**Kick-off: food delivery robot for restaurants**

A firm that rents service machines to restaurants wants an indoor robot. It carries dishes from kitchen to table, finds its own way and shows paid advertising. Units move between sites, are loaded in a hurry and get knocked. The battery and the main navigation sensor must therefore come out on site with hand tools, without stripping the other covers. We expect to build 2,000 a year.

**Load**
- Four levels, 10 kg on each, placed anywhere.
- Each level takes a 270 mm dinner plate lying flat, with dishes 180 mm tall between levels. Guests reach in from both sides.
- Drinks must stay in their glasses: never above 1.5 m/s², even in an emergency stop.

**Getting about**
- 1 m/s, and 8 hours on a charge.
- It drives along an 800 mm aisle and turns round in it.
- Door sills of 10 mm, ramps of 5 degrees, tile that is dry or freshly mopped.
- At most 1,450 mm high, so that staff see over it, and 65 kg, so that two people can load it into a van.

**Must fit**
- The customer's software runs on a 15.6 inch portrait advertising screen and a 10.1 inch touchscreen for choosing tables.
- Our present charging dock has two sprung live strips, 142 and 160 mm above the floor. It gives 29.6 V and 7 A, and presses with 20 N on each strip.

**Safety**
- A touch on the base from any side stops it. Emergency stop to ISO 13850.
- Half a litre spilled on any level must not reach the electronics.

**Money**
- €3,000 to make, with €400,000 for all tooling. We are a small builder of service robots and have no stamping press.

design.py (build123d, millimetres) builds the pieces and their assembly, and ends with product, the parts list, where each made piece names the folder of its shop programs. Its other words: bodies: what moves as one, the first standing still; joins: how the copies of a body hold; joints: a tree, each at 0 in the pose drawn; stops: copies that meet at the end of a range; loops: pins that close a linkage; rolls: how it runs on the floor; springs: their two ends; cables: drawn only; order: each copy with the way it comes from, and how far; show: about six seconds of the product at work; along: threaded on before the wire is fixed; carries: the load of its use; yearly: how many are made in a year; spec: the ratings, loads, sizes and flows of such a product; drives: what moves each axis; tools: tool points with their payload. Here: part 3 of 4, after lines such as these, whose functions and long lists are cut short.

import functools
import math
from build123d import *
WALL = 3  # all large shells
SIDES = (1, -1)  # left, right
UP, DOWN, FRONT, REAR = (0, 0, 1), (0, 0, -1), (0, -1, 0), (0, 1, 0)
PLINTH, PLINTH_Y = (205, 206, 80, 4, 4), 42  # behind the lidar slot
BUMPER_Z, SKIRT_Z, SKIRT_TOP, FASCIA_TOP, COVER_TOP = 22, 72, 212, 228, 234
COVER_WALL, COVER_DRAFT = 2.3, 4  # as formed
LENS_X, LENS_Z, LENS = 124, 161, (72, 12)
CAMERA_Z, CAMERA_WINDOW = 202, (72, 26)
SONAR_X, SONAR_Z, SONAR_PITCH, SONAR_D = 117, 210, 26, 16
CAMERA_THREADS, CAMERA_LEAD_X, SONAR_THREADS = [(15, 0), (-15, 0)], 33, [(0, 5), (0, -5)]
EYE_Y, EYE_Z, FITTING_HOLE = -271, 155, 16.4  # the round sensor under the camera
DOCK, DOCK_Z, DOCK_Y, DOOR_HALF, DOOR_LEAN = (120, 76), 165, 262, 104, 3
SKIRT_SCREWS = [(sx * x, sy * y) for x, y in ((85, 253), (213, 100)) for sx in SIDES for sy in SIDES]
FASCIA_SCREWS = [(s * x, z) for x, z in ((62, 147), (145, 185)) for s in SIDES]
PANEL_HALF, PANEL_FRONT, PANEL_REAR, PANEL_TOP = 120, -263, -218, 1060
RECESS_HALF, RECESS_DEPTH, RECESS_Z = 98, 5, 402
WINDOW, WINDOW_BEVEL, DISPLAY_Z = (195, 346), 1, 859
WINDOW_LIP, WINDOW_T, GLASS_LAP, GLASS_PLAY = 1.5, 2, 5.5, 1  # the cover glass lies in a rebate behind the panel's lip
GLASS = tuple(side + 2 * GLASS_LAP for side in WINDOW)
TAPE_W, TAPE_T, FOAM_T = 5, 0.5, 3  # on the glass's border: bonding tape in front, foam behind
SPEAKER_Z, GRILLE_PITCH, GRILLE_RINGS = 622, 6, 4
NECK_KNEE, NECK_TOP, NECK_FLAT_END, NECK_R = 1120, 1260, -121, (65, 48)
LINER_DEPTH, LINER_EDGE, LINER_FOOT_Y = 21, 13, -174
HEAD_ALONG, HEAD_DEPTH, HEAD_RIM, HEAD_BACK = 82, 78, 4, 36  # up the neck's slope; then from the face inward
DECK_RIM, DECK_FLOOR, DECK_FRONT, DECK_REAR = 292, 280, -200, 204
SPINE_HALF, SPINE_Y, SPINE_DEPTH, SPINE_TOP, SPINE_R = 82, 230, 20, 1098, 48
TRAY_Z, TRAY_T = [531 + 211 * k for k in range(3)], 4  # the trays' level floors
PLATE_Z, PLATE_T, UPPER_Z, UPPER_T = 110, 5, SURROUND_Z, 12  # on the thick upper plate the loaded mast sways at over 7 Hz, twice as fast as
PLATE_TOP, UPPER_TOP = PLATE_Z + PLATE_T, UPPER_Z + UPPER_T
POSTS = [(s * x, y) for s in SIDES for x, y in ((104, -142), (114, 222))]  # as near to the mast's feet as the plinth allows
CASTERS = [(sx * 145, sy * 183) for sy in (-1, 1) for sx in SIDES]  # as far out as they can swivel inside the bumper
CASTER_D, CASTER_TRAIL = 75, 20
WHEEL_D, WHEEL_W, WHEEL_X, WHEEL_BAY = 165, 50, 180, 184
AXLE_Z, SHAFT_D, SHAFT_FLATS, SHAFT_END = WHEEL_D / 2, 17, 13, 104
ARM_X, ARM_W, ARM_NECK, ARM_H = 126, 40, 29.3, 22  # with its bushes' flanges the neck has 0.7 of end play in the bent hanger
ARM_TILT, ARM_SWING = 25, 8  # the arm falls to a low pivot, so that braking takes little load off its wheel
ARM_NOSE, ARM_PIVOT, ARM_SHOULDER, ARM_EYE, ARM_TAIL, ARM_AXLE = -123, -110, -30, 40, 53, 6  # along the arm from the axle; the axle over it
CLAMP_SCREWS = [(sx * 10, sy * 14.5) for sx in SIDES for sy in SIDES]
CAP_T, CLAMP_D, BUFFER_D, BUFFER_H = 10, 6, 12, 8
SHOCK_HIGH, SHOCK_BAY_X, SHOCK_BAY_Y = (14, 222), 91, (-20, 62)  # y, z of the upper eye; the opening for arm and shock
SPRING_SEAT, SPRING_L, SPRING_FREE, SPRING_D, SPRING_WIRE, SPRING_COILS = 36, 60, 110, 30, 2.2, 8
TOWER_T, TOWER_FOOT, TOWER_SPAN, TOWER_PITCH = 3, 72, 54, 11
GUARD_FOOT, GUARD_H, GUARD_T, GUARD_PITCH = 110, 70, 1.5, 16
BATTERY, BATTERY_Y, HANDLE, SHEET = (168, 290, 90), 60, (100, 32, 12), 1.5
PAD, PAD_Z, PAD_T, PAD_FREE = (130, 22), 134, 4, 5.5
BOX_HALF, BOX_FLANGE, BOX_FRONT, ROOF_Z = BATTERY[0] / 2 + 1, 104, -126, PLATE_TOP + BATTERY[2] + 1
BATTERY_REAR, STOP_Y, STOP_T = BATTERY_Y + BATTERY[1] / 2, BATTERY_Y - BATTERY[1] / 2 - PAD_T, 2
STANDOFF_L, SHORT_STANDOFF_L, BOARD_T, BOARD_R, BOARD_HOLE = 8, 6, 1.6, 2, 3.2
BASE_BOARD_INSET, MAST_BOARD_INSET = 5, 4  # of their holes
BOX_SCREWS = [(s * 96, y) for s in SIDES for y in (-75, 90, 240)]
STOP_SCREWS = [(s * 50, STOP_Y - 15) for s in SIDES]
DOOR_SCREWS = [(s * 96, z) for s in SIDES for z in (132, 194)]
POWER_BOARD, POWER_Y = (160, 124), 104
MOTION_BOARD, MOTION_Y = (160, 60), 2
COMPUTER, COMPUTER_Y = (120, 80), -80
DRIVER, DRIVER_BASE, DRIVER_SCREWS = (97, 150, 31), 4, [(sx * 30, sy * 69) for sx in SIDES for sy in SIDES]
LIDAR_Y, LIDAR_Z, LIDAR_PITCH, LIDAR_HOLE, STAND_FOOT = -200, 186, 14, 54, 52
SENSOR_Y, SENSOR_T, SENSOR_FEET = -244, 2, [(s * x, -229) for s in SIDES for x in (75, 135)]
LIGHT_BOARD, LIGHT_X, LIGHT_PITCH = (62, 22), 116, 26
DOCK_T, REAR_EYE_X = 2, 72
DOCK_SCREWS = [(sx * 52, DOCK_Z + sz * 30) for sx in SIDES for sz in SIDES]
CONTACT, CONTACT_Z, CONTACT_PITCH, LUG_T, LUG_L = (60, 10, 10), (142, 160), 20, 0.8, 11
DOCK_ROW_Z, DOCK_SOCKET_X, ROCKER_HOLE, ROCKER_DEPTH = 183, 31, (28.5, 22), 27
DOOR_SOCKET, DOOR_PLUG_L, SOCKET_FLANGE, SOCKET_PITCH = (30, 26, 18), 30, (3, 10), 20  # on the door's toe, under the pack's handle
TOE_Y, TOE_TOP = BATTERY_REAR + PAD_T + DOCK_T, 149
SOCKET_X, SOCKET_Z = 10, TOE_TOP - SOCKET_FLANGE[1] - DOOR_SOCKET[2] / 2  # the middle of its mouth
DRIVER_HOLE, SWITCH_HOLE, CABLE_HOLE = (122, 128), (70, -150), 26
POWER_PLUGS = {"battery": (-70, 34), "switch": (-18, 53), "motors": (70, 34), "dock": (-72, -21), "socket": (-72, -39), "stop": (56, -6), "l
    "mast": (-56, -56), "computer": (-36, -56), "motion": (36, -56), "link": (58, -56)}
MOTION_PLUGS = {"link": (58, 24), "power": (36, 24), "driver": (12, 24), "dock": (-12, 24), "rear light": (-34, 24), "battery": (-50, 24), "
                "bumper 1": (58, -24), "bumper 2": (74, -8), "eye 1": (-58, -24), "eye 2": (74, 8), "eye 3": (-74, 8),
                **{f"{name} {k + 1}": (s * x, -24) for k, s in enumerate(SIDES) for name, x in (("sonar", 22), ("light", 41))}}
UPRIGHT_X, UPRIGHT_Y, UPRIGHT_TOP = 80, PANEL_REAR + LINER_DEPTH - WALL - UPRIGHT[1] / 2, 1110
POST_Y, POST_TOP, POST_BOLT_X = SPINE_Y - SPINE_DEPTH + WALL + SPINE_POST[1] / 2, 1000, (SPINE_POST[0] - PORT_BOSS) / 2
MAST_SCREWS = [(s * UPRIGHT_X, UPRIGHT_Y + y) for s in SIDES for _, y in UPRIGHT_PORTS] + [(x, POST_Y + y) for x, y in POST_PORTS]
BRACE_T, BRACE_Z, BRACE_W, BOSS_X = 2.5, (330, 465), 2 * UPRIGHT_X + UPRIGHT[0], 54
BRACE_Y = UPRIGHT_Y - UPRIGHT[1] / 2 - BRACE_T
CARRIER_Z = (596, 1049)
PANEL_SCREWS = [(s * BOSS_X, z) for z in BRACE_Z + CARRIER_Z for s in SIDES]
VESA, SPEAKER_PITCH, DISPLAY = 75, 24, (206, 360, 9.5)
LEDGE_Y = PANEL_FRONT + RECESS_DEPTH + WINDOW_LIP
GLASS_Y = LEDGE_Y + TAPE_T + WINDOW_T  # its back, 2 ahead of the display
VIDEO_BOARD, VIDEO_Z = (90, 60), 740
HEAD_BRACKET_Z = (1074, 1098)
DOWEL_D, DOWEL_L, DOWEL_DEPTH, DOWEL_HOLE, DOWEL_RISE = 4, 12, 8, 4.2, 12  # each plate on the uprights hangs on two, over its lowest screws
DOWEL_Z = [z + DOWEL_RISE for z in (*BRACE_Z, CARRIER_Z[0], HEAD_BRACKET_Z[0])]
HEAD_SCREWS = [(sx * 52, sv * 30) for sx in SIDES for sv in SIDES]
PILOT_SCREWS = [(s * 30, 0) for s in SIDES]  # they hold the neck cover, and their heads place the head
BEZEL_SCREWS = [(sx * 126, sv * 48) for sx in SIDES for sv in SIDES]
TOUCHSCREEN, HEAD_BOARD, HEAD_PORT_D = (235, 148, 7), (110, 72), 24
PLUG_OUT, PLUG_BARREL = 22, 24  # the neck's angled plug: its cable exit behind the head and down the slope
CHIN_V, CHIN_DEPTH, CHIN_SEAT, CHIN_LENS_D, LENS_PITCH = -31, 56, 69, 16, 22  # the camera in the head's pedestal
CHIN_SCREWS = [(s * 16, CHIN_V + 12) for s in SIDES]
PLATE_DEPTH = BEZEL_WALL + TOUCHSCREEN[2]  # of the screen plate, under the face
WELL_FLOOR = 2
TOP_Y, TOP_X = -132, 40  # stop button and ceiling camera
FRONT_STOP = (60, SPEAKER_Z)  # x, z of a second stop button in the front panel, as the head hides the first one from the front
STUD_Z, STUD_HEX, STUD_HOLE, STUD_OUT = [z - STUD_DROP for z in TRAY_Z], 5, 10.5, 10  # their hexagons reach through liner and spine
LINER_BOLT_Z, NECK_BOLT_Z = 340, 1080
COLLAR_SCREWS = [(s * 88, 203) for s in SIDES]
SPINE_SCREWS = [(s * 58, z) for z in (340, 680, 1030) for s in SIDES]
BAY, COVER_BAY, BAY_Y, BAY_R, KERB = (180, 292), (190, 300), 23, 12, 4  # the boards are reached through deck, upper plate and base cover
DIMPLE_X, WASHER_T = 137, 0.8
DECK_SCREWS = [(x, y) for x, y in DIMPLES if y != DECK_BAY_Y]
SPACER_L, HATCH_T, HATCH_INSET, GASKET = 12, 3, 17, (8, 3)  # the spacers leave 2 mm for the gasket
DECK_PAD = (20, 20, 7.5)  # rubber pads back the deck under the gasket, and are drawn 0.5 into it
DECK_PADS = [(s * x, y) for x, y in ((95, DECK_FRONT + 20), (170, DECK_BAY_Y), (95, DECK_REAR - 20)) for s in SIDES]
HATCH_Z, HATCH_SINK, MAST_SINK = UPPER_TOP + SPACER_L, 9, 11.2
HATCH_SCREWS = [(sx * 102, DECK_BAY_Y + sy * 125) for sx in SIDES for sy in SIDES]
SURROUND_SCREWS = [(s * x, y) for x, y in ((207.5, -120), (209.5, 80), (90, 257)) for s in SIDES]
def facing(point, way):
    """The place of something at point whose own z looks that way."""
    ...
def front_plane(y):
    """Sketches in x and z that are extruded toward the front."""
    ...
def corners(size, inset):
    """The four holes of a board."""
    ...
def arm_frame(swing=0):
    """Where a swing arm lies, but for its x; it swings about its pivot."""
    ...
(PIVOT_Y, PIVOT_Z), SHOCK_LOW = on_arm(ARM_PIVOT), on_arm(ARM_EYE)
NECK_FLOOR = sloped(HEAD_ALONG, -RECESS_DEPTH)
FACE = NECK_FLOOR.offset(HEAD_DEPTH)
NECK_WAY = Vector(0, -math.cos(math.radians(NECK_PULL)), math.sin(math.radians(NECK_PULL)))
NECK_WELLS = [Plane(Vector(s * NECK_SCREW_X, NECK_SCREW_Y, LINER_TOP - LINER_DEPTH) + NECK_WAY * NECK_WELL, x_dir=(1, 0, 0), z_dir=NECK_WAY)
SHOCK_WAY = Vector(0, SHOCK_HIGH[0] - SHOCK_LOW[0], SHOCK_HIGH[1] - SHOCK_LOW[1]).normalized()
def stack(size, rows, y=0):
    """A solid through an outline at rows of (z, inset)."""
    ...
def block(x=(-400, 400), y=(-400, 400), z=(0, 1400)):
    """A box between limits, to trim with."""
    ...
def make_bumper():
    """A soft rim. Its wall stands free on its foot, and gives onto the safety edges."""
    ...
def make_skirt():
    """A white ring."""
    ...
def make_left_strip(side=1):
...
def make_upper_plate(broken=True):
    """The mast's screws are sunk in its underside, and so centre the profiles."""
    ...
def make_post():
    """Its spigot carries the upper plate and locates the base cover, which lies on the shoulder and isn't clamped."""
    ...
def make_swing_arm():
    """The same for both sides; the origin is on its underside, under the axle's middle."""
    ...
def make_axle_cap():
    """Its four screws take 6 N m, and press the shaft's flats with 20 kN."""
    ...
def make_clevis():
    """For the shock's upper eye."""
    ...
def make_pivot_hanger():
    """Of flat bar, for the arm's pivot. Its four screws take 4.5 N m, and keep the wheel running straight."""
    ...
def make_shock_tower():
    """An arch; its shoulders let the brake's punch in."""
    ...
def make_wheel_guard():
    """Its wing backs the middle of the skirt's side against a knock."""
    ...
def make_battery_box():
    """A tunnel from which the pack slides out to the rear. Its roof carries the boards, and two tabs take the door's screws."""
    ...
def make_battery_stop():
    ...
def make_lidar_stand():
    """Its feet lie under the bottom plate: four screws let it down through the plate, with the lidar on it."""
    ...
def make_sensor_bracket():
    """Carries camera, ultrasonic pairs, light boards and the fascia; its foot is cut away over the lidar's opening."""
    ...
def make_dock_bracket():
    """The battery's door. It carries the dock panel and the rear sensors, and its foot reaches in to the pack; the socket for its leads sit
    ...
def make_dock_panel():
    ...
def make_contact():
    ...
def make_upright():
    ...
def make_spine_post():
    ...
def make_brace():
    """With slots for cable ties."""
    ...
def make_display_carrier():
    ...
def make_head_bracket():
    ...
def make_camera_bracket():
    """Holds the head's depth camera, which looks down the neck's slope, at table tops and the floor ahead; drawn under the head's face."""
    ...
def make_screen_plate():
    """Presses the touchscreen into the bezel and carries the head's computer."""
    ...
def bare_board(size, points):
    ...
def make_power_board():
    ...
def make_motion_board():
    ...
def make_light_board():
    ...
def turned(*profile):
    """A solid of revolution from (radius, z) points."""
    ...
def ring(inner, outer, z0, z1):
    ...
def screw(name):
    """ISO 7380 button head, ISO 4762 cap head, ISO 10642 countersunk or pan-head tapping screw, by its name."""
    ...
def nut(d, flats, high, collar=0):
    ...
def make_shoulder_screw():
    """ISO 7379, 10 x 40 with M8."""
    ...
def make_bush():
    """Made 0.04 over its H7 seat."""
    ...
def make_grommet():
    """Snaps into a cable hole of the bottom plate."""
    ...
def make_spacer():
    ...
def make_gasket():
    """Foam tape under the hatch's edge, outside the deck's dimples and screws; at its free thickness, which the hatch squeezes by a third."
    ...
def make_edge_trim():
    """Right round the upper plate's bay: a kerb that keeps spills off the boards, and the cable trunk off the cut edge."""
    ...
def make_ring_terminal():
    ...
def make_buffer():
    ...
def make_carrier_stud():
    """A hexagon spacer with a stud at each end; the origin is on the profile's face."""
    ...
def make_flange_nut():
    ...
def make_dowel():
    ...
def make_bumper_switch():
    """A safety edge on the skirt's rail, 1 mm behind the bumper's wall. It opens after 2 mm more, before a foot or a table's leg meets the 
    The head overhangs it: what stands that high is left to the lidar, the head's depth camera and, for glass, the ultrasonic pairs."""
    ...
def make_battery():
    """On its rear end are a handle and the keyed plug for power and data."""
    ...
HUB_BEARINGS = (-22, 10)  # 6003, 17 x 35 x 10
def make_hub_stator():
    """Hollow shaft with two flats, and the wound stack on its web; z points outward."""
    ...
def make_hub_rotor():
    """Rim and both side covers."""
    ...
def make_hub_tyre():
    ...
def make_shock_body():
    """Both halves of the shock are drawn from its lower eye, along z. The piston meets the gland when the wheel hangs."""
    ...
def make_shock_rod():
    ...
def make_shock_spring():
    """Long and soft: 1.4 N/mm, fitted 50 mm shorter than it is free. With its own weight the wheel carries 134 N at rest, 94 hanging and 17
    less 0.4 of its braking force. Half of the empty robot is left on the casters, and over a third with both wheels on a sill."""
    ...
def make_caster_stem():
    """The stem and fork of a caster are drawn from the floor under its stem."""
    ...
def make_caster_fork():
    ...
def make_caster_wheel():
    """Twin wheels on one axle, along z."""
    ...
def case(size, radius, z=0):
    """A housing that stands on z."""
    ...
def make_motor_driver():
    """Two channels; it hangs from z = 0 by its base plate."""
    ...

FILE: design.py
def computer_board(size, inset, sink):
    """A bought board with a finned heat sink and a row of sockets on each long edge."""
    with BuildPart() as part:
        add(bare_board(size, corners(size, inset)))
        with Locations((0, 0, BOARD_T)):
            Box(size[0] / 2, size[1] / 2, 3, align=(Align.CENTER, Align.CENTER, Align.MIN))
            with GridLocations(size[0] / 16, 0, 8, 1):
                Box(1.5, size[1] / 2, sink, align=(Align.CENTER, Align.CENTER, Align.MIN))
            with GridLocations(size[0] / 5, size[1] - 12, 4, 2):
                Box(14, 12, 8, align=(Align.CENTER, Align.CENTER, Align.MIN))
    return part.part


def tapped_case(solids, d, points, depth):
    """A bought unit with blind threads in its back, which is z = 0."""
    with BuildPart() as part:
        add(solids)
        add(holes(Plane.XY, [(d, points)], 2 * depth), mode=Mode.SUBTRACT)
    return part.part


def make_lidar():
    return tapped_case([case((60, 60, 40), 8), turned((0, 40), (25, 40), (25, 50), (22, 68), (19, 70), (0, 70))], 3, LIDAR_THREADS, 6)


def make_depth_camera():
    with BuildPart() as part:
        add(tapped_case(case((78, 28, 17), 8), 3, CAMERA_THREADS, 6))
        with Locations([(x, 0, 17) for x in (-LENS_PITCH, 0, LENS_PITCH)]):  # lenses and projector
            Hole(5, 1)
    return part.part


def make_sonar():
    return tapped_case([case((46, 20, 6), 3), *(Pos(k * SONAR_PITCH / 2, 0) * ring(0, SONAR_D, 6, 18) for k in SIDES)], 3, SONAR_THREADS, 5)


def make_display():
    return tapped_case(case(DISPLAY, 3), 4, DISPLAY_THREADS, 7)


def make_display_window():
    """Toughened glass; a push of 100 N bends it 1.3, short of the display."""
    return case((*GLASS, WINDOW_T), 2)


def glass_border(thickness):
    """A frame of tape round the glass, outside the picture. The foam is drawn at its free thickness, which the display's frame squeezes by a third."""
    with BuildPart() as part:
        with BuildSketch():
            RectangleRounded(*GLASS, 2)
            Rectangle(GLASS[0] - 2 * TAPE_W, GLASS[1] - 2 * TAPE_W, mode=Mode.SUBTRACT)
        extrude(amount=thickness)
    return part.part


def make_speaker():
    with BuildPart() as part:
        add([case((57, 57, 2), 5), turned((0, 2), (25, 2), (16, 11), (16, 20), (0, 20))])
        add([holes(Plane.XY, [(CLEAR[2.5], SPEAKER_HOLES)], 4), turned((0, 0), (24, 0), (8, 7), (0, 5))], mode=Mode.SUBTRACT)
    return part.part


def panel_fitting(front, depth):
    """A fitting with an M16 barrel; front is its profile above the panel's face."""
    return turned((0, -depth), (6.5, -depth), (6.5, -12), (8, -12), (8, 0), *front)


def make_stop_button():
    return panel_fitting([(10, 0), (10, 3), (7, 3), (7, 7), (14, 7), (14, 11), (11, 14), (0, 15)], 24)


def make_panel_eye():
    return panel_fitting([(10, 0), (10, 1.5), (6, 1.5), (6, 0.8), (0, 0.8)], 20)


def make_charge_socket():
    return panel_fitting([(10, 0), (10, 2), (7.5, 2), (7.5, 6), (6, 6), (6, -3), (0, -3)], 18)


def make_head_socket():
    return panel_fitting([(10, 0), (10, 2), (8, 2), (8, 8), (6, 8), (6, -3), (0, -3)], 18)


def make_head_plug():
    with BuildPart() as part:
        add(turned((0, -2.5), (5.9, -2.5), (5.9, 8), (8, 8), (8, 3), (10, 3), (10, 14), (8.5, 14), (8.5, PLUG_OUT + 8), (0, PLUG_OUT + 8)))
        add(facing((0, 0, PLUG_OUT), REAR) * ring(0, 15, 0, PLUG_BARREL))
    return part.part


def plug_nose(play=0):
    """What enters the door's socket, along -x; a rib keys it."""
    with BuildPart() as part:
        with BuildSketch(Plane.YZ):
            with Locations((DOOR_SOCKET[1] / 2, 0)):
                RectangleRounded(DOOR_SOCKET[1] - 4 + 2 * play, DOOR_SOCKET[2] - 5 + 2 * play, 2)
                with Locations((4, DOOR_SOCKET[2] / 2 - 2.5)):
                    Rectangle(3 + 2 * play, 2 + 2 * play)
        extrude(amount=-10)
    return part.part


def make_door_socket():
    length, depth, high = DOOR_SOCKET
    with BuildPart() as part:
        Box(length, depth, high, align=(Align.MAX, Align.MIN, Align.CENTER))
        Box(length, SOCKET_FLANGE[0], high / 2 + SOCKET_FLANGE[1], align=(Align.MAX, Align.MIN, Align.MIN))
        add([plug_nose(0.05), holes(front_plane(0), [(CLEAR[3], SOCKET_HOLES)])], mode=Mode.SUBTRACT)
    return part.part


def make_door_plug():
    with BuildPart() as part:
        with Locations((0, DOOR_SOCKET[1] / 2)):
            Box(DOOR_PLUG_L, DOOR_SOCKET[1] - 2, DOOR_SOCKET[2], align=(Align.MIN, Align.CENTER, Align.CENTER))
        fillet(part.edges().filter_by(Axis.X), 2)
        add(plug_nose())
    return part.part


def make_main_switch():
    """A rocker that snaps into the dock panel."""
    with BuildPart() as part:
        add([case((31, 25.5, 2), 1.5), case((24, 18, 3), 1, 2), case((ROCKER_HOLE[0] - 0.4, ROCKER_HOLE[1] - 0.4, ROCKER_DEPTH), 0.5, -ROCKER_DEPTH),
            case((ROCKER_HOLE[0] + 1, 5, 2), 0.5, -WALL - 2.1)])
    return part.part


def make_rear_light():
    """LED tape in silicone, on the plinth's rear wall."""
    wall = lambda out: stack(PLINTH, [(z, (z - COVER_TOP) * math.tan(math.radians(COVER_DRAFT)) - out) for z in (COVER_TOP, UPPER_Z)], PLINTH_Y)
    with BuildPart() as part:
        add(block((-110, 110), (200, 300), (242, 252)))
        add(wall(4), mode=Mode.INTERSECT)
        add(wall(0), mode=Mode.SUBTRACT)
    return part.part


# ---- Where the copies stand


def on_level(points, z, way=UP):
    return [facing((x, y, z), way) for x, y in points]


def on_wall(points, y, way):
    return [facing((x, y, z), way) for x, z in points]


def on_face(points, depth):
    """Inside the head, looking back."""
    return [FACE.location * facing((x, v, -depth), DOWN) for x, v in points]


def on_trays(points, drop, way=UP):
    return [place for z in TRAY_Z for place in on_level(points, z - drop, way)]


ARMS, ARM_DOWN, CAP_Z = [Pos(s * ARM_X, 0, 0) * arm_frame() for s in SIDES], tuple(-Plane(arm_frame()).z_dir), ARM_AXLE - SHAFT_FLATS / 2 - CAP_T
HUBS = [Pos(0, 0, AXLE_Z) * Rot(ARM_TILT, 0, 0) * facing((s * WHEEL_X, 0, 0), (s, 0, 0)) for s in SIDES]
SHOCKS = [facing((s * ARM_X, *SHOCK_LOW), SHOCK_WAY) for s in SIDES]
PINS = [(s, y, z) for y, z in ((PIVOT_Y, PIVOT_Z), SHOCK_HIGH, SHOCK_LOW) for s in SIDES]
BOARD_Z, UPRIGHT_FRONT = ROOF_Z + STANDOFF_L, BRACE_Y + BRACE_T
LINER_Y, SPINE_FRONT_Y = PANEL_REAR + LINER_DEPTH, SPINE_Y - SPINE_DEPTH
MAST_BOLTS = [(s * UPRIGHT_X, z) for z in BRACE_Z + CARRIER_Z + HEAD_BRACKET_Z for s in SIDES]
LINER_BOLTS = mirrored([(UPRIGHT_X, NECK_BOLT_Z)]) + mirrored([(UPRIGHT_X, LINER_BOLT_Z)])
FRONT_STUDS, REAR_STUDS = ([(s * x, z) for z in STUD_Z for s in SIDES] for x in (UPRIGHT_X, POST_BOLT_X))
STUDS = on_wall(FRONT_STUDS, LINER_Y - WALL, REAR) + on_wall(REAR_STUDS, SPINE_FRONT_Y + WALL, FRONT)
TOP_Z = NECK_TOP - RECESS_DEPTH
ANTENNAS = mirrored([(35, 530)])
REAR_EYES, NECK_PORT = mirrored([(REAR_EYE_X, DOCK_ROW_Z)]), on_face([(0, 0)], HEAD_DEPTH)[0]
PANEL_NUTS = [*on_wall(mirrored([(DOCK_SOCKET_X, DOCK_ROW_Z)]), DOCK_Y, FRONT), *on_level(mirrored([(TOP_X, TOP_Y)]), TOP_Z - WALL, DOWN),
    facing((0, EYE_Y + WALL, EYE_Z), REAR), *on_wall(REAR_EYES, DOCK_Y - DOCK_T, FRONT), FACE.location * Pos(0, 0, WALL - HEAD_DEPTH),
    *on_wall([FRONT_STOP], PANEL_FRONT + RECESS_DEPTH + WALL, REAR)]
LUGS = [(0, z) for z in CONTACT_Z]

# The machine screws come with a dry locking patch. Those that clamp plastic or the soft bumper are only drawn snug.
SCREWS = {
    "Post screw": ("ISO7380 M6x16", on_level(POSTS, PLATE_Z, DOWN)),
    "Plate screw": ("ISO7380 M6x25", on_level(POSTS, UPPER_TOP)),
    "Clevis screw": ("ISO7380 M5x10", on_level(PIVOT_SCREWS, PLATE_TOP)),
    "Shock screw": ("ISO7380 M4x8", on_level(SHOCK_SCREWS, TOWER_TOP + TOWER_T)),
    "Tower screw": ("ISO7380 M5x8", on_level(TOWER_SCREWS, PLATE_TOP + TOWER_T)),
    "Clamp screw": ("ISO4762 M6x20", [arm * place for arm in ARMS for place in on_level(CLAMP_SCREWS, CAP_Z, DOWN)]),
    "Guard screw": ("ISO7380 M4x6", on_level(GUARD_SCREWS, PLATE_TOP + GUARD_T)),
    "Driver screw": ("ISO7380 M4x8", on_level(DRIVER_SCREWS, PLATE_Z - DRIVER_BASE, DOWN)),
    "Box screw": ("ISO7380 M4x6", on_level(BOX_SCREWS, PLATE_TOP + SHEET)),
    "Stop screw": ("ISO7380 M4x6", on_level(STOP_SCREWS, PLATE_TOP + STOP_T)),
    "Board screw": ("ISO7380 M3x6", on_level(ROOF_STANDOFFS, BOARD_Z + BOARD_T) + on_wall(LIGHT_SCREWS, SENSOR_Y + SENSOR_T - SHORT_STANDOFF_L - BOARD_T, FRONT)
                    + on_wall(VIDEO_SCREWS, BRACE_Y + STANDOFF_L + BOARD_T, REAR)
                    + on_face(corners(HEAD_BOARD, MAST_BOARD_INSET), PLATE_DEPTH + STANDOFF_L + BOARD_T)),

    "Sensor screw": ("ISO7380 M3x6", on_level(LIDAR_SCREWS, LIDAR_Z - SENSOR_T, DOWN) + on_wall(SENSOR_SCREWS, SENSOR_Y + SENSOR_T, REAR)
                     + [FACE.location * facing((x, CHIN_V + SHEET, -CHIN_DEPTH), REAR) for x, _ in CAMERA_THREADS]),
    "Stand screw": ("ISO7380 M4x6", on_level(STAND_SCREWS, PLATE_Z - SENSOR_T, DOWN)),
    "Bracket screw": ("ISO7380 M4x6", on_level(SENSOR_FEET, PLATE_TOP + SENSOR_T)),
    "Door screw": ("ISO7380 M4x8", on_wall(DOOR_SCREWS, DOCK_Y, REAR)),
    "Fascia screw": ("TAPPING 3.5x9.5", on_wall(FASCIA_SCREWS, SENSOR_Y + SENSOR_T, REAR)),
    "Skirt screw": ("ISO4762 M4x45", on_level(SKIRT_SCREWS, SKIRT_Z - WALL, DOWN)),
    "Dock screw": ("ISO7380 M3x6", on_wall(DOCK_SCREWS, DOCK_Y + WALL, REAR)),
    "Socket screw": ("ISO7380 M3x5", on_wall(SOCKET_SCREWS, TOE_Y + SOCKET_FLANGE[0], REAR)),
    "Contact screw": ("ISO7380 M3x8", on_wall(CONTACT_SCREWS, DOCK_Y, FRONT)),
    "Terminal screw": ("ISO7380 M3x5", on_wall(LUGS, DOCK_Y + WALL - LUG_T, FRONT)),
    "Mast screw": ("ISO10642 M5x25", on_level(MAST_SCREWS, UPPER_Z, DOWN)),
    "Surround screw": ("TAPPING 3.5x22", on_level(SURROUND_SCREWS, UPPER_Z, DOWN)),
    "Deck screw": ("ISO7380 M4x12", on_level(DECK_SCREWS, UPPER_TOP + WALL + WASHER_T)),
    "Hatch screw": ("ISO10642 M4x8", on_level(HATCH_SCREWS, HATCH_Z + HATCH_T)),
    "Brace screw": ("ISO7380 M5x10", on_wall(MAST_BOLTS, BRACE_Y, FRONT)),
    "Display screw": ("ISO7380 M4x8", on_wall(VESA_SCREWS, BRACE_Y + BRACE_T, REAR)),
    "Speaker screw": ("ISO7380 M2.5x5", on_wall(SPEAKER_SCREWS, BRACE_Y + BRACE_T + 2, REAR)),
    "Panel screw": ("TAPPING 3.5x9.5", on_wall(PANEL_SCREWS, BRACE_Y + BRACE_T, REAR)),
    "Bezel screw": ("TAPPING 2.9x9.5", on_face(BEZEL_SCREWS, PLATE_DEPTH + SHEET + WELL_FLOOR)),
    "Camera screw": ("TAPPING 2.9x6.5", [FACE.location * Pos(x, v, SHEET - CHIN_SEAT) for x, v in CHIN_SCREWS]),
    "Pilot screw": ("ISO4762 M4x8", [NECK_FLOOR.location * Pos(x, v, 0) for x, v in PILOT_SCREWS]),
    "Head screw": ("ISO7380 M4x12", on_face(HEAD_SCREWS, HEAD_DEPTH + WALL + BRACE_T)),
    "Neck screw": ("TAPPING 3.5x13", [well.reverse().location for well in NECK_WELLS]),
    "Liner screw": ("ISO7380 M5x10", on_wall(LINER_BOLTS, LINER_Y, REAR)),
    "Collar screw": ("TAPPING 3.5x13", on_trays(COLLAR_SCREWS, TRAY_T, DOWN)),
    "Spine screw": ("TAPPING 3.5x13", on_wall(SPINE_SCREWS, SPINE_Y + WELL_FLOOR, REAR)),
}


def placed(piece, places):
    return [place * piece for place in places]


def screws(name):
    return placed(screw(SCREWS[name][0]), SCREWS[name][1])


if __name__ == "__main__":
    assembly = Compound(children=[
        Pos(0, 0, PLATE_Z) * make_bottom_plate(),  # Bottom plate-1
        *placed(make_post(), on_level(POSTS, PLATE_TOP)),  # Post
        *placed(make_buffer(), on_level(BUFFERS, PLATE_Z)),  # Buffer
        *placed(make_grommet(), on_level([DRIVER_HOLE, SWITCH_HOLE], PLATE_Z)),  # Grommet
        *placed(make_caster_stem(), on_level(CASTERS, 0)),  # Caster stem
        *placed(make_caster_fork(), on_level(CASTERS, 0)),  # Caster fork
        *placed(make_caster_wheel(), on_level([(x, y + CASTER_TRAIL) for x, y in CASTERS], CASTER_D / 2, (1, 0, 0))),  # Caster wheel
        *placed(nut(10, 16, 8.4, 3), on_level(CASTERS, PLATE_TOP)),  # Caster nut
        *placed(make_swing_arm(), ARMS),  # Swing arm
        *placed(make_bush(), [facing((s * ARM_X + k * ARM_NECK / 2, PIVOT_Y, PIVOT_Z), (k, 0, 0)) for s in SIDES for k in SIDES]),  # Bush
        *placed(make_pivot_hanger(), [Pos(s * ARM_X, PIVOT_Y, PIVOT_Z) for s in SIDES]),  # Pivot hanger
        *placed(make_clevis(), [Pos(s * ARM_X, *SHOCK_HIGH) for s in SIDES]),  # Clevis
        *placed(make_shoulder_screw(), [facing((s * (ARM_X + ARM_W / 2), y, z), (s, 0, 0)) for s, y, z in PINS]),  # Shoulder screw
        *placed(nut(8, 13, 6.8, 2.4), [facing((s * (ARM_X - ARM_W / 2), y, z), (-s, 0, 0)) for s, y, z in PINS]),  # Pivot nut
        *placed(make_shock_tower(), [Pos(s * ARM_X, SHOCK_HIGH[0], PLATE_TOP) for s in SIDES]),  # Shock tower
        *placed(make_shock_body(), SHOCKS),  # Shock body
        *placed(make_shock_rod(), SHOCKS),  # Shock rod
        *placed(make_shock_spring(), [place * Pos(0, 0, SPRING_SEAT) for place in SHOCKS]),  # Shock spring
        *placed(make_hub_stator(), HUBS),  # Hub stator
        *placed(make_hub_rotor(), HUBS),  # Hub rotor
        *placed(ring(111, 118, -12, 12), HUBS),  # Hub magnets
        *placed(ring(46, 64, 3, 9), HUBS),  # Hub encoder
        *placed(make_hub_tyre(), HUBS),  # Hub tyre
        *placed(ring(SHAFT_D, 22.8, 0, 10), [hub * Pos(0, 0, z) for hub in HUBS for z in HUB_BEARINGS]),  # Hub inner race
        *placed(ring(22.9, 35, 0, 10), [hub * Pos(0, 0, z) for hub in HUBS for z in HUB_BEARINGS]),  # Hub outer race
        *placed(make_axle_cap(), [arm * Pos(0, 0, CAP_Z) for arm in ARMS]),  # Axle cap
        *placed(make_wheel_guard(), [Pos(s * WHEEL_X, 0, PLATE_TOP) * Rot(0, 0, 90 - 90 * s) for s in SIDES]),  # Wheel guard
        Pos(0, 0, PLATE_Z) * make_motor_driver(),  # Motor driver-1
        make_battery_box(),  # Battery box-1
        make_battery_stop(),  # Battery stop-1
        *placed(make_battery_pad(), [facing((0, STOP_Y, PAD_Z), REAR), facing((0, BATTERY_REAR + PAD_T, PAD_Z), FRONT)]),  # Battery pad
        Pos(0, BATTERY_Y, PLATE_TOP) * make_battery(),  # Battery-1
        *placed(turned((2, -0.9), (2.7, -0.9), (2.7, 0), (3.95, 0), (3.95, 2), (2, 2)), on_wall(DOOR_SCREWS, DOCK_Y - DOCK_T - SHEET, FRONT)),  # Clinch nut
        *placed(ring(3, STANDOFF_HOLE, 0, STANDOFF_L), on_level(ROOF_STANDOFFS, ROOF_Z) + on_wall(VIDEO_SCREWS, BRACE_Y, REAR) + on_face(corners(HEAD_BOARD, MAST_BOARD_INSET), PLATE_DEPTH)),  # Standoff
        *placed(ring(3, STANDOFF_HOLE, 0, SHORT_STANDOFF_L), on_wall(LIGHT_SCREWS, SENSOR_Y + SENSOR_T, FRONT)),  # Short standoff
        Pos(0, POWER_Y, BOARD_Z) * make_power_board(),  # Power board-1
        Pos(0, MOTION_Y, BOARD_Z) * make_motion_board(),  # Motion board-1
        Pos(0, COMPUTER_Y, BOARD_Z) * computer_board(COMPUTER, BASE_BOARD_INSET, 16),  # Navigation computer-1
        Pos(0, LIDAR_Y, PLATE_TOP) * make_lidar_stand(),  # Lidar stand-1
        Pos(0, LIDAR_Y, LIDAR_Z) * make_lidar(),  # Lidar-1
        make_sensor_bracket(),  # Sensor bracket-1
        *placed(make_depth_camera(), [facing((0, SENSOR_Y, CAMERA_Z), FRONT), FACE.location * facing((0, CHIN_V, -CHIN_DEPTH), FRONT)]),  # Depth camera
        *placed(make_panel_eye(), [facing((0, EYE_Y, EYE_Z), FRONT), *on_wall(REAR_EYES, DOCK_Y, REAR)]),  # Range sensor
        *placed(make_sonar(), on_wall(mirrored([(SONAR_X, SONAR_Z)]), SENSOR_Y, FRONT)),  # Ultrasonic sensor
        *placed(make_light_board(), on_wall(mirrored([(LIGHT_X, LENS_Z)]), SENSOR_Y + SENSOR_T - SHORT_STANDOFF_L, FRONT)),  # Light board
        make_fascia(),  # Fascia-1
        make_left_lens(),  # Left lens-1
        make_right_lens(),  # Right lens-1
        make_camera_bezel(),  # Camera bezel-1
        make_skirt(),  # Skirt-1
        make_left_strip(),  # Left strip-1
        make_right_strip(),  # Right strip-1
        make_bumper(),  # Bumper-1
        *placed(make_bumper_switch(), [Rot(0, 0, 0), Rot(0, 0, 180)]),  # Bumper switch
        make_dock_bracket(),  # Dock bracket-1
        Pos(SOCKET_X, TOE_Y, SOCKET_Z) * make_door_socket(),  # Door socket-1
        Pos(SOCKET_X, TOE_Y, SOCKET_Z) * make_door_plug(),  # Door plug-1
        make_dock_panel(),  # Dock panel-1
        *placed(make_contact(), on_wall([(0, z) for z in CONTACT_Z], DOCK_Y + WALL, REAR)),  # Charging contact
        *placed(make_ring_terminal(), on_wall(LUGS, DOCK_Y + WALL, FRONT)),  # Ring terminal
        facing((0, DOCK_Y + WALL, DOCK_ROW_Z), REAR) * make_main_switch(),  # Main switch-1
        facing((-DOCK_SOCKET_X, DOCK_Y + WALL, DOCK_ROW_Z), REAR) * make_charge_socket(),  # Charge socket-1
        facing((DOCK_SOCKET_X, DOCK_Y + WALL, DOCK_ROW_Z), REAR) * make_panel_eye(),  # Dock receiver-1
        *placed(nut(16, 19, 4), PANEL_NUTS),  # Panel nut
        make_base_cover(),  # Base cover-1
        make_rear_light(),  # Rear light-1
        Pos(0, 0, UPPER_Z) * make_upper_plate(),  # Upper plate-1
        *placed(make_upright(), on_level(mirrored([(UPRIGHT_X, UPRIGHT_Y)]), UPPER_TOP)),  # Upright
        Pos(0, POST_Y, UPPER_TOP) * make_spine_post(),  # Spine post-1
        *placed(make_dowel(), on_wall(mirrored([(UPRIGHT_X, z) for z in DOWEL_Z]), UPRIGHT_FRONT + DOWEL_DEPTH, FRONT)),  # Dowel
        *placed(make_carrier_stud(), STUDS),  # Carrier stud
        *placed(make_flange_nut(), [stud * Pos(0, 0, STUD_HEX + TRAY_T) for stud in STUDS]),  # Carrier nut
        make_surround(),  # Surround-1
        make_deck(),  # Deck-1
        *placed(ring(4.3, 9, 0, WASHER_T), on_level(DECK_SCREWS, UPPER_TOP + WALL)),  # Washer
        Pos(0, BAY_Y, UPPER_Z) * make_edge_trim(),  # Edge trim-1
        *placed(case(DECK_PAD, 2), on_level(DECK_PADS, UPPER_TOP)),  # Deck pad
        *placed(make_spacer(), on_level(HATCH_SCREWS, UPPER_TOP)),  # Spacer
        Pos(0, 0, DECK_FLOOR) * make_gasket(),  # Gasket-1
        Pos(0, 0, HATCH_Z) * make_hatch(),  # Hatch-1
        Pos(0, 0, HATCH_Z + HATCH_T) * make_deck_mat(),  # Deck mat-1
        *placed(make_brace(), on_wall([(0, z) for z in BRACE_Z], BRACE_Y + BRACE_T, FRONT)),  # Brace
        make_display_carrier(),  # Display carrier-1
        facing((0, BRACE_Y, DISPLAY_Z), FRONT) * make_display(),  # Display-1
        facing((0, GLASS_Y, DISPLAY_Z), FRONT) * make_display_window(),  # Display window-1
        facing((0, LEDGE_Y, DISPLAY_Z), REAR) * glass_border(TAPE_T),  # Window tape-1
        facing((0, GLASS_Y, DISPLAY_Z), REAR) * glass_border(FOAM_T),  # Display gasket-1
        facing((0, BRACE_Y + STANDOFF_L, VIDEO_Z), REAR) * computer_board(VIDEO_BOARD, MAST_BOARD_INSET, 7),  # Video board-1
        facing((0, BRACE_Y + BRACE_T, SPEAKER_Z), REAR) * make_speaker(),  # Speaker-1
        make_front_panel(),  # Front panel-1
        *placed(case((14, 48, 0.8), 2), on_wall(ANTENNAS, PANEL_FRONT + RECESS_DEPTH + WALL, REAR)),  # Antenna
        make_head_bracket(),  # Head bracket-1
        make_neck_cover(),  # Neck cover-1
        *placed(make_stop_button(), [Pos(-TOP_X, TOP_Y, TOP_Z), *on_wall([FRONT_STOP], PANEL_FRONT + RECESS_DEPTH, FRONT)]),  # Stop button
        Pos(TOP_X, TOP_Y, TOP_Z) * make_panel_eye(),  # Ceiling camera-1
        FACE.location * make_head_shell(),  # Head shell-1
        *placed(ring(4, 5, -8, 0), on_face(HEAD_SCREWS, HEAD_DEPTH)),  # Insert
        NECK_PORT * make_head_socket(),  # Head socket-1
        NECK_PORT * make_head_plug(),  # Head plug-1
        FACE.location * make_camera_bracket(),  # Camera bracket-1
        FACE.location * make_head_bezel(),  # Head bezel-1
        FACE.location * case(TOUCHSCREEN, 3, -PLATE_DEPTH),  # Touchscreen-1
        FACE.location * Pos(0, 0, -PLATE_DEPTH - SHEET) * make_screen_plate(),  # Screen plate-1
        on_face([(0, 0)], PLATE_DEPTH + STANDOFF_L)[0] * computer_board(HEAD_BOARD, MAST_BOARD_INSET, 10),  # Head computer-1
        make_neck_liner(),  # Neck liner-1
        make_liner(),  # Liner-1
        Pos(0, SPINE_Y, 0) * make_spine_front(),  # Spine front-1
        Location((0, SPINE_Y, 0), (0, 0, 180)) * make_spine_rear(),  # Spine rear-1
        *placed(make_tray(), on_trays([(0, 0)], 0)),  # Tray
        *placed(make_tray_collar(), on_trays([(0, 0)], 0)),  # Tray collar
        *screws("Post screw"),  # Post screw
        *screws("Plate screw"),  # Plate screw
        *screws("Clevis screw"),  # Clevis screw
        *screws("Shock screw"),  # Shock screw
        *screws("Tower screw"),  # Tower screw
        *screws("Clamp screw"),  # Clamp screw
        *screws("Guard screw"),  # Guard screw
        *screws("Driver screw"),  # Driver screw
        *screws("Box screw"),  # Box screw
        *screws("Stop screw"),  # Stop screw
        *screws("Board screw"),  # Board screw
        *screws("Sensor screw"),  # Sensor screw
        *screws("Stand screw"),  # Stand screw
        *screws("Bracket screw"),  # Bracket screw
        *screws("Door screw"),  # Door screw
        *screws("Fascia screw"),  # Fascia screw
        *screws("Skirt screw"),  # Skirt screw
        *screws("Dock screw"),  # Dock screw
        *screws("Socket screw"),  # Socket screw
        *screws("Contact screw"),  # Contact screw
        *screws("Terminal screw"),  # Terminal screw
        *screws("Mast screw"),  # Mast screw
        *screws("Surround screw"),  # Surround screw
        *screws("Deck screw"),  # Deck screw
        *screws("Hatch screw"),  # Hatch screw
        *screws("Brace screw"),  # Brace screw
        *screws("Display screw"),  # Display screw
        *screws("Speaker screw"),  # Speaker screw
        *screws("Panel screw"),  # Panel screw
        *screws("Bezel screw"),  # Bezel screw
        *screws("Camera screw"),  # Camera screw
        *screws("Pilot screw"),  # Pilot screw
        *screws("Head screw"),  # Head screw
        *screws("Neck screw"),  # Neck screw
        *screws("Liner screw"),  # Liner screw
        *screws("Collar screw"),  # Collar screw
        *screws("Spine screw"),  # Spine screw
    ])


# ---- The product


def made(name, material, finish, **more):
    return {name: {"folder": name.lower().replace(" ", "_"), "material": material, "finish": finish, **more}}


def bought(name, what, finish, grams=None, **more):
    return {name: {"bought": what, "finish": finish, **({"grams": grams} if grams else {}), **more}}


def tapped(d, pitch, points, depth, z=0):
    return [{"male": False, "d": d, "pitch": pitch, "from": [x, y, z], "to": [x, y, z + depth]} for x, y in points]


def stud(d, pitch, z0, z1):
    return [{"male": True, "d": d, "pitch": pitch, "from": [0, 0, z0], "to": [0, 0, z1]}]


def copies(name, first, last=None):
    """Copies first to last; with one number, all up to it."""
    return [f"{name}-{k}" for k in (range(first, last + 1) if last else range(1, first + 1))]


def put(names, way, travel=60):
    """way: the side that it comes from, or a list of moves from its place outward."""
    names = [n if n[-1].isdigit() or n[0] == "@" else n + "-1" for n in ([names] if isinstance(names, str) else names)]
    return {"put": names, "path": way} if isinstance(way, list) else {"put": names, "from": list(way), "travel": travel}


def drive_in(name, first=1, last=None, aside=False):
    """A step for screws that point the same way; aside: they are brought in from the side first."""
    size, places = SCREWS[name]
    names, way, travel = copies(name, first, last or len(places)), Plane(places[first - 1]).z_dir, float(size.split("x")[1]) + 8
    return put(names, [list(way * (travel + 15)), [450, 0, 0]]) if aside else put(names, way, travel)


def group(name, steps, way, travel=60):
    """Built aside, then put in."""
    return [{"group": name, "steps": [{"put": put(steps[0], UP)["put"]}, *steps[1:]]}, put("@" + name, way, travel)]


def lead(d, finish, first, points, last, start="frame"):
    """A cable through points; it leaves the first one along first and reaches the last one along last. Long runs are tied straight."""
    ties = lambda a, b: [tuple(a + (b - a).normalized() * d) for d in (30, (b - a).length - 30)] if (b - a).length > 100 else []
    points = [p for a, b in zip(points, points[1:]) for p in (a, *ties(Vector(a), Vector(b)))] + [points[-1]]
    ways = [first, *(tuple(round(v, 3) for v in ((Vector(b) - Vector(a)).normalized() + (Vector(c) - Vector(b)).normalized()).normalized())
        for a, b, c in zip(points, points[1:], points[2:])), last]
    return {"d": d, "finish": finish + " rubber",
        "through": [[start if k == 0 else "frame", [round(v, 1) for v in p], list(w)] for k, (p, w) in enumerate(zip(points, ways))]}


def dressed(d, finish, *corners):
    """A cable in straight runs between corners, which it rounds at a little over three diameters."""
    points = [Vector(p) for p in corners]
    ways = [(b - a).normalized() for a, b in zip(points, points[1:])]
    through, r = [(points[0], ways[0])], 3 * d + 0.5
    for corner, before, after in zip(points[1:], ways, ways[1:]):
        half = math.radians(before.get_angle(after)) / 2
        reach, crown = r * math.tan(half), corner + (after - before).normalized() * r * (1 / math.cos(half) - 1)
        through += [(corner - before * reach, before), (crown, (before + after).normalized()), (corner + after * reach, after)]
    return {"d": d, "finish": finish + " rubber",
        "through": [["frame", [round(v, 2) for v in p], [round(v, 3) for v in w]] for p, w in [*through, (points[-1], ways[-1])]]}


def power_plug(name, dx=0, dy=0):
    return POWER_PLUGS[name][0] + dx, POWER_Y + POWER_PLUGS[name][1] + dy, BOARD_Z + BOARD_T + 6


def motion_plug(name):
    return MOTION_PLUGS[name][0], MOTION_Y + MOTION_PLUGS[name][1], BOARD_Z + BOARD_T + 6


WHITE, BLACK, MATT, ZINC, POWDER = "#f2f3f5 plastic", "#101114 plastic", "#26282c plastic", "zinc steel", "black paint"
STEEL, SHEET_STEEL, ALUMINIUM = "mild steel S235", "steel DC01", "aluminium 5052-H32"
HUB = "6.5 inch hub servo motor 24 V 160 W, 8 N m rated, 15 peak, with 1400-line encoder and two 6003-2RS bearings"
CASTER = f"twin-wheel swivel castor {CASTER_D} mm, {CASTER_TRAIL} mm trail, M10 stem, 50 kg"
SHOCK = f"coil-over shock absorber, 120 mm between eyes, 42 mm stroke, rebound stop, spring 1.4 N/mm, free length {SPRING_FREE} mm"
DOOR_LINK = "keyed latching hybrid connector, 2 contacts 30 A, 4 of 10 A and 10 for signals: flange socket, and finger-proof plug with cable clamp"
HANDS = list(enumerate(zip(("left", "right"), SIDES), 1))
CASTER_NAMES = list(enumerate(zip(("front left", "front right", "rear left", "rear right"), CASTERS), 1))
OUTWARD, INWARD, X = tuple(FACE.z_dir), tuple(-FACE.z_dir), (1, 0, 0)

pieces = {
    **made("Bottom plate", STEEL, POWDER), **made("Upper plate", ALUMINIUM, POWDER), **made("Post", "free-cutting steel 11SMnPb30", ZINC),
    **made("Swing arm", "aluminium 6061-T6", "aluminium"), **made("Axle cap", STEEL, ZINC), **made("Clevis", STEEL, ZINC), **made("Shock tower", STEEL, ZINC),
    **made("Wheel guard", SHEET_STEEL, ZINC), **made("Pivot hanger", STEEL, ZINC),
    **made("Battery box", SHEET_STEEL, ZINC), **made("Battery stop", SHEET_STEEL, ZINC), **made("Battery pad", "foam", "dark grey foam"),
    **made("Lidar stand", SHEET_STEEL, POWDER), **made("Sensor bracket", SHEET_STEEL, POWDER), **made("Dock bracket", SHEET_STEEL, POWDER),
    **made("Dock panel", "ABS V0", BLACK), **made("Charging contact", "brass C360", "nickel"),
    **made("Power board", "FR4", "green plastic"), **made("Motion board", "FR4", "green plastic"), **made("Light board", "FR4", "white plastic"),
    **made("Fascia", "PC-ABS", BLACK), **made("Left lens", "PC", "#2f7bff plastic"), **made("Right lens", "PC", "#2f7bff plastic"),
    **made("Camera bezel", "ABS", "#96999e plastic"),
    **made("Skirt", "ABS", WHITE), **made("Left strip", "ABS", BLACK), **made("Right strip", "ABS", BLACK), **made("Bumper", "TPU", MATT),
    **made("Base cover", "ABS", MATT), **made("Surround", "ABS", WHITE), **made("Deck", "ABS", BLACK), **made("Hatch", ALUMINIUM, "aluminium"),
    **made("Deck mat", "silicone", MATT),
    **made("Upright", "aluminium 6063-T6", "aluminium"), **made("Spine post", "aluminium 6063-T6", "aluminium"), **made("Brace", STEEL, ZINC),
    **made("Display carrier", ALUMINIUM, "aluminium"), **made("Head bracket", STEEL, ZINC),
    **made("Front panel", "ABS", WHITE), **made("Neck cover", "ABS", WHITE), **made("Liner", "ABS", BLACK), **made("Neck liner", "ABS", BLACK),
    **made("Head shell", "PC-ABS", WHITE), **made("Head bezel", "PC-ABS", BLACK), **made("Screen plate", ALUMINIUM, "aluminium"),
    **made("Camera bracket", SHEET_STEEL, ZINC),
    **made("Spine front", "ABS", BLACK), **made("Spine rear", "ABS", BLACK),
    **made("Tray", ALUMINIUM, "#34363a paint"), **made("Tray collar", "ABS", BLACK),
    **bought("Hub stator", HUB, "steel", 1450), **bought("Hub rotor", HUB, "dark grey paint", 900), **bought("Hub magnets", HUB, "nickel", 230),
    **bought("Hub encoder", HUB, "green plastic", 20),
    **bought("Hub tyre", HUB, "black rubber", 420), **bought("Hub inner race", HUB, "steel", 12), **bought("Hub outer race", HUB, "steel", 28),
    **bought("Caster stem", CASTER, ZINC, 80, threads=stud(10, 1.5, PLATE_Z, PLATE_Z + 19)), **bought("Caster fork", CASTER, "black plastic", 130),
    **bought("Caster wheel", CASTER, "dark grey plastic", 170),
    **bought("Shock body", SHOCK, "black paint", 90), **bought("Shock rod", SHOCK, "steel", 60), **bought("Shock spring", SHOCK, "#c0281e paint", 21),
    **bought("Shoulder screw", "shoulder screw ISO 7379 10 x 40, M8", "blackened steel", 38, threads=stud(8, 1.25, -ARM_W, -ARM_W - 13)),
    **bought("Bush", "flanged polymer plain bearing 10 x 12 x 10", "dark grey plastic", 1, material="acetal (POM)"),
    **bought("Buffer", "domed rubber buffer 12 x 8 with M4 stud", "black rubber", 3, threads=stud(4, 0.7, 0, PLATE_T)),
    **bought("Grommet", "rubber cable grommet for a 26 mm hole in 5 mm plate", "black rubber", 3, material="rubber EPDM"),
    **bought("Edge trim", "self-adhesive rubber edge profile for 12 mm plate, with a 4 mm lip", "black rubber", 35, material="rubber EPDM"),
    **bought("Gasket", "self-adhesive closed-cell foam tape 8 x 3", "dark grey foam", 5, material="foam"),
    **bought("Deck pad", "self-adhesive rubber pad {} x {} x {}".format(*DECK_PAD), "black rubber", 4, material="rubber EPDM"),
    **bought("Spacer", "hexagon spacer M4 x 12, male and female", "nickel", 3, threads=stud(4, 0.7, 0, -6) + tapped(4, 0.7, [(0, 0)], -8, SPACER_L)),
    **bought("Ring terminal", "crimp ring terminal M3, 1.5 mm2", "nickel", 1, material="copper"),
    **bought("Carrier stud", "steel hexagon spacer M5 x 5, male both ends", ZINC, 5, threads=stud(5, 0.8, 0, -8) + stud(5, 0.8, STUD_HEX, STUD_HEX + STUD_OUT)),
    **bought("Carrier nut", "serrated flange nut DIN 6923 M5", ZINC, 2, threads=tapped(5, 0.8, [(0, 0)], 5)),
    **bought("Panel nut", "panel nut M16 x 1", "nickel", 4, threads=tapped(16, 1, [(0, 0)], 4)),
    **bought("Battery", "LiFePO4 battery pack 25.6 V 25 Ah with handle, protection board 40 A, thermistor and charge counter, CAN", "#1f8fd0 plastic", 6500),
    **bought("Motor driver", "two-channel hub servo driver 24 V, 15 A rated and 30 A peak a channel, separate logic supply, CAN, soft start, dynamic brake",
        "black paint", 420),
    **bought("Navigation computer", "single-board computer 12 V 10 W with heat sink, wireless LAN and 4G", "dark grey paint", 240),
    **bought("Head computer", "Android board 12 V 5 W with heat sink and audio amplifier", "green plastic", 95),
    **bought("Video board", "display driver board 12 V 2 W", "green plastic", 50),
    **bought("Lidar", "single-plane lidar 905 nm, 270 degrees, 25 m, 5 V 2 W", BLACK, 170, threads=tapped(3, 0.5, LIDAR_THREADS, 6)),

    **bought("Depth camera", "depth camera, USB, 5 V 2 W", BLACK, 60, threads=tapped(3, 0.5, CAMERA_THREADS, 6)),
    **bought("Ultrasonic sensor", "ultrasonic ranging module 40 kHz, 5 V", BLACK, 15, threads=tapped(3, 0.5, SONAR_THREADS, 5)),
    **bought("Range sensor", "sealed ultrasonic range sensor M16, 5 V, 2 m", "#3a3d42 plastic", 12, threads=stud(16, 1, 0, -12)),
    **bought("Bumper switch", "sealed self-adhesive safety edge 22 x 9, 880 long, normally closed contact chain, 2 mm travel", "black rubber", 120,
        material="rubber EPDM"),
    **bought("Head socket", "keyed circular panel socket M16, 26 pins, with its leads", "nickel", 25, threads=stud(16, 1, 0, -12) + stud(16, 1, 2, 8)),
    **bought("Head plug", "keyed circular angled plug M16, 26 pins", "nickel", 30, threads=tapped(16, 1, [(0, 0)], 5, 3)),
    **bought("Door socket", DOOR_LINK, BLACK, 16), **bought("Door plug", DOOR_LINK, BLACK, 20),
    **bought("Display", "15.6 inch open-frame LCD 12 V 9 W, VESA 75", "#39423f plastic", 950, threads=tapped(4, 0.7, DISPLAY_THREADS, 7)),
    **bought("Display window", f"toughened cover glass {GLASS[0]:g} x {GLASS[1]:g} x {WINDOW_T}, edges ground", "clear", 368, material="glass"),
    **bought("Window tape", f"double-sided acrylic foam tape {TAPE_W} x {TAPE_T}", "black foam", 2, material="foam"),
    **bought("Display gasket", f"self-adhesive soft foam tape {TAPE_W} x {FOAM_T}", "black foam", 2, material="foam"),
    **bought("Touchscreen", "10.1 inch touchscreen LCD 3 W", "#1b222c plastic", 330),
    **bought("Speaker", "loudspeaker 57 mm, 8 ohm 5 W", BLACK, 75), **bought("Antenna", "self-adhesive antenna, wireless LAN or 4G", BLACK, 2),
    **bought("Rear light", "self-adhesive blue LED tape in silicone, 12 V 2 W", "#2f7bff plastic", 12, material="silicone"),
    **bought("Main switch", "snap-in rocker switch 30 A 28 V DC, cut-out 28.5 x 22", BLACK, 12),
    **bought("Stop button", "emergency stop button 16 mm, twist release, two normally closed contacts, 3 A", "#c0281e plastic", 20, threads=stud(16, 1, 0, -12)),
    **bought("Ceiling camera", "infrared ceiling camera, USB, M16", BLACK, 15, threads=stud(16, 1, 0, -12)),
    **bought("Dock receiver", "infrared docking receiver 5 V, M16", BLACK, 10, threads=stud(16, 1, 0, -12)),
    **bought("Charge socket", "panel socket GX16, 3 pins, 7 A", "nickel", 14, threads=stud(16, 1, 0, -12)),
    **{name: {"bought": size} for name, size in {"Caster nut": "ISO7040 M10", "Pivot nut": "ISO7040 M8", "Clinch nut": "CLINCH M4",
        "Standoff": "STANDOFF M3x8", "Short standoff": "STANDOFF M3x6", "Insert": "INSERT M4x8", "Washer": "ISO7089 M4",
        "Dowel": f"ISO2338 {DOWEL_D}x{DOWEL_L}"}.items()},
    **{name: {"bought": size} for name, (size, _) in SCREWS.items()},
}


def hub_parts(k):
    """The fixed and the turning parts of a hub motor."""
    return ([f"Hub stator-{k}", f"Hub encoder-{k}", *copies("Hub inner race", 2 * k - 1, 2 * k)],
            [f"Hub rotor-{k}", f"Hub magnets-{k}", f"Hub tyre-{k}", *copies("Hub outer race", 2 * k - 1, 2 * k)])


bodies, joints, order = {"frame": ["Bottom plate-1"]}, [], []
for k, (hand, s) in HANDS:
    bodies[f"{hand} arm"] = [f"Swing arm-{k}", f"Axle cap-{k}", f"Shoulder screw-{k + 4}", f"Pivot nut-{k + 4}", *copies("Bush", 2 * k - 1, 2 * k),
        *copies("Clamp screw", 4 * k - 3, 4 * k), *hub_parts(k)[0]]
    bodies[f"{hand} wheel"] = hub_parts(k)[1]
    bodies[f"{hand} shock"], bodies[f"{hand} shock rod"] = [f"Shock body-{k}", f"Shock spring-{k}"], [f"Shock rod-{k}"]
    joints += [
        {"name": f"{hand} suspension", "type": "hinge", "on": "frame", "moves": f"{hand} arm", "at": [s * ARM_X, PIVOT_Y, PIVOT_Z], "axis": X,
            "range": [-ARM_SWING, ARM_SWING], "holds_by": "load"},  # the floor moves it against its spring
        {"name": f"{hand} wheel", "type": "hinge", "on": f"{hand} arm", "moves": f"{hand} wheel", "at": [s * WHEEL_X, 0, AXLE_Z], "axis": X},
        {"name": f"{hand} shock swing", "type": "hinge", "on": "frame", "moves": f"{hand} shock", "at": [s * ARM_X, *SHOCK_HIGH], "axis": X},
        {"name": f"{hand} shock stroke", "type": "slide", "on": f"{hand} shock", "moves": f"{hand} shock rod", "at": [s * ARM_X, *SHOCK_LOW],
            "axis": tuple(SHOCK_WAY)},
    ]
for k, (name, (x, y)) in CASTER_NAMES:
    bodies[f"{name} fork"], bodies[f"{name} caster wheel"] = [f"Caster fork-{k}"], [f"Caster wheel-{k}"]
    joints += [
        {"name": f"{name} swivel", "type": "hinge", "on": "frame", "moves": f"{name} fork", "at": [x, y, PLATE_Z - 14], "axis": UP},
        {"name": f"{name} caster", "type": "hinge", "on": f"{name} fork", "moves": f"{name} caster wheel", "at": [x, y + CASTER_TRAIL, CASTER_D / 2],
            "axis": X},
    ]

order += [{"put": ["Bottom plate-1"]}, put(copies("Post", 4), UP), drive_in("Post screw"), put(copies("Buffer", 2), DOWN),
    put(copies("Grommet", 2), UP, 20), put(copies("Wheel guard", 2), UP, 160), drive_in("Guard screw")]
for k, (hand, s) in HANDS:
    outside, inside, four = (s, 0, 0), (-s, 0, 0), (4 * k - 3, 4 * k)
    pinned = lambda n: [put(f"Shoulder screw-{n}", outside), put(f"Pivot nut-{n}", inside, 20)]
    order += group(f"{hand} arm", [f"Swing arm-{k}", put(f"Bush-{2 * k - 1}", X, 20), put(f"Bush-{2 * k}", (-1, 0, 0), 20), put(f"Pivot hanger-{k}", UP),
        *pinned(k), put([f"Shock {part}-{k}" for part in ("body", "rod", "spring")], tuple(SHOCK_WAY)), *pinned(k + 4), put(f"Clevis-{k}", UP), *pinned(k + 2)],
        DOWN, 180)
    order += [drive_in("Clevis screw", *four), put(f"Shock tower-{k}", UP, 160), drive_in("Tower screw", *four), drive_in("Shock screw", *four),
        put(sum(hub_parts(k), []), ARM_DOWN, 130), put(f"Axle cap-{k}", ARM_DOWN), drive_in("Clamp screw", *four)]
order += [put("Motor driver", DOWN), drive_in("Driver screw"), put("Battery stop", UP, 160), drive_in("Stop screw"), put("Battery pad-1", REAR, 30)]
order += group("box", ["Battery box", put(copies("Clinch nut", 4), FRONT, 10), put(copies("Standoff", 12), DOWN, 20)], UP, 160) + [drive_in("Box screw")]
order += [put(["Power board", "Motion board", "Navigation computer"], UP), drive_in("Board screw", 1, 12)]
order += group("sensors", ["Sensor bracket", put(copies("Short standoff", 4), REAR, 20), put(["Depth camera", *copies("Ultrasonic sensor", 2),
    *copies("Light board", 2)], FRONT), drive_in("Sensor screw", 5, 10), drive_in("Board screw", 13, 16),
    *group("fascia", ["Fascia", put(["Left lens", "Right lens"], REAR, 30), put(["Camera bezel", "Range sensor"], FRONT, 30), put("Panel nut-5", REAR, 30)],
        FRONT, 100), drive_in("Fascia screw")], FRONT, 120) + [drive_in("Bracket screw")]
order += group("skirt", ["Skirt", put("Left strip", (-1, 0, 0)), put("Right strip", X), put("Bumper switch-1", FRONT, 200), put("Bumper switch-2", REAR, 200)],
    DOWN, 240) + [put("Bumper", DOWN, 100), drive_in("Skirt screw")]
order += [put([f"Caster {part}-{k}" for part in ("stem", "fork", "wheel")], DOWN, 140) for k in range(1, 5)] + [put(copies("Caster nut", 4), UP, 30)]
order += [put("Base cover", UP, 80), put("Rear light", REAR, 40)]
order += group("mast", ["Upper plate", put("Edge trim", UP, 30), put(copies("Deck pad", 6), UP, 20), put(copies("Spacer", 4), UP, 20),
    put([*copies("Upright", 2), "Spine post"], UP), drive_in("Mast screw"), put("Surround", UP, 900), drive_in("Surround screw")], UP) + [drive_in("Plate screw")]
# The mast's harness is laid over the upper plate before the deck comes on. Each plate is hung on its dowels and screwed before the next.
order += [put("Deck", UP, 900), put(copies("Washer", 4), UP, 30), drive_in("Deck screw"), put("Gasket", UP, 30), put(copies("Dowel", 8), FRONT, 20),
    put(copies("Carrier stud", 6), REAR, 20), put(copies("Carrier stud", 7, 12), FRONT, 20)]
order += [step for k in (1, 2) for step in (put(f"Brace-{k}", FRONT), drive_in("Brace screw", 2 * k - 1, 2 * k))]
order += group("display", ["Display carrier", put(copies("Standoff", 13, 16), FRONT, 20), put(["Video board", "Speaker"], REAR),
    drive_in("Board screw", 17, 20), drive_in("Speaker screw"), put("Display", FRONT), drive_in("Display screw")], FRONT)
order += [drive_in("Brace screw", 5, 8), put("Head bracket", FRONT, 120), drive_in("Brace screw", 9, 12)]
order += group("panel", ["Front panel", put("Stop button-2", FRONT), put("Panel nut-9", REAR, 30), put(copies("Antenna", 2), REAR, 120), *(put(name, REAR, 120) for name in ("Window tape", "Display window", "Display gasket"))],
    FRONT, 160) + [drive_in("Panel screw")]
order += group("neck", ["Neck cover", put(["Stop button", "Ceiling camera"], UP), put(copies("Panel nut", 3, 4), DOWN, 30)], tuple(NECK_WAY), 220)
order += [drive_in("Pilot screw")]
# The head is wired to its socket and closed on the bench; on the robot it takes four screws and one plug.
head_back = ["Head shell", put([*copies("Insert", 4), "Head socket"], INWARD, 30), put("Panel nut-8", OUTWARD, 30),
    *group("head camera", ["Camera bracket", put("Depth camera-2", tuple(-FACE.y_dir), 30), drive_in("Sensor screw", 11, 12)], OUTWARD, 90), drive_in("Camera screw")]
screen = ["Screen plate", put(copies("Standoff", 17, 20), OUTWARD, 20), put("Head computer", INWARD), drive_in("Board screw", 21, 24)]
order += group("head", ["Head bezel", put("Touchscreen", INWARD), *group("screen plate", screen, INWARD), *group("head back", head_back, INWARD, 100),
    drive_in("Bezel screw")], OUTWARD) + [drive_in("Head screw"), put("Head plug", INWARD, 30)]
order += [put("Neck liner", [list(-NECK_WAY * 50), [0, 120, 0], [300, 0, 0]]), drive_in("Neck screw", aside=True),
    put("Liner", [[0, 60, 0], [0, 0, 10], [450, 0, 0]]), drive_in("Liner screw")]
order += [put("Spine rear", [[0, 0, 10], [0, 80, 0]]), put("Spine front", [[0, -60, 0], [0, 0, 10], [400, 0, 0]]), drive_in("Spine screw")]
from_the_side = lambda up: [[0, 0, up], [450, 0, 0]]
for k in (1, 2, 3):
    order += [put(f"Tray-{k}", from_the_side(16))]
    order += [put(copies("Carrier nut", n, n + 1), [[0, way, 0], [0, 0, -20], [450, 0, 0]]) for n, way in ((2 * k - 1, 18), (2 * k + 5, -18))]
    order += [put(f"Tray collar-{k}", [[0, -40, 0], [0, 0, 30], [400, 0, 0]]), put(copies("Collar screw", 2 * k - 1, 2 * k), [[0, 0, -50], [450, 0, 0]])]
# Lidar and battery go in last, from below and from behind; each comes out the same way, behind four screws.
# The door is wired to its socket on the bench, and is plugged in or unplugged 100 behind its place.
order += group("lidar", ["Lidar stand", put("Lidar", UP), drive_in("Sensor screw", 1, 4)], DOWN, 260) + [drive_in("Stand screw"), put("Battery", REAR, 400)]
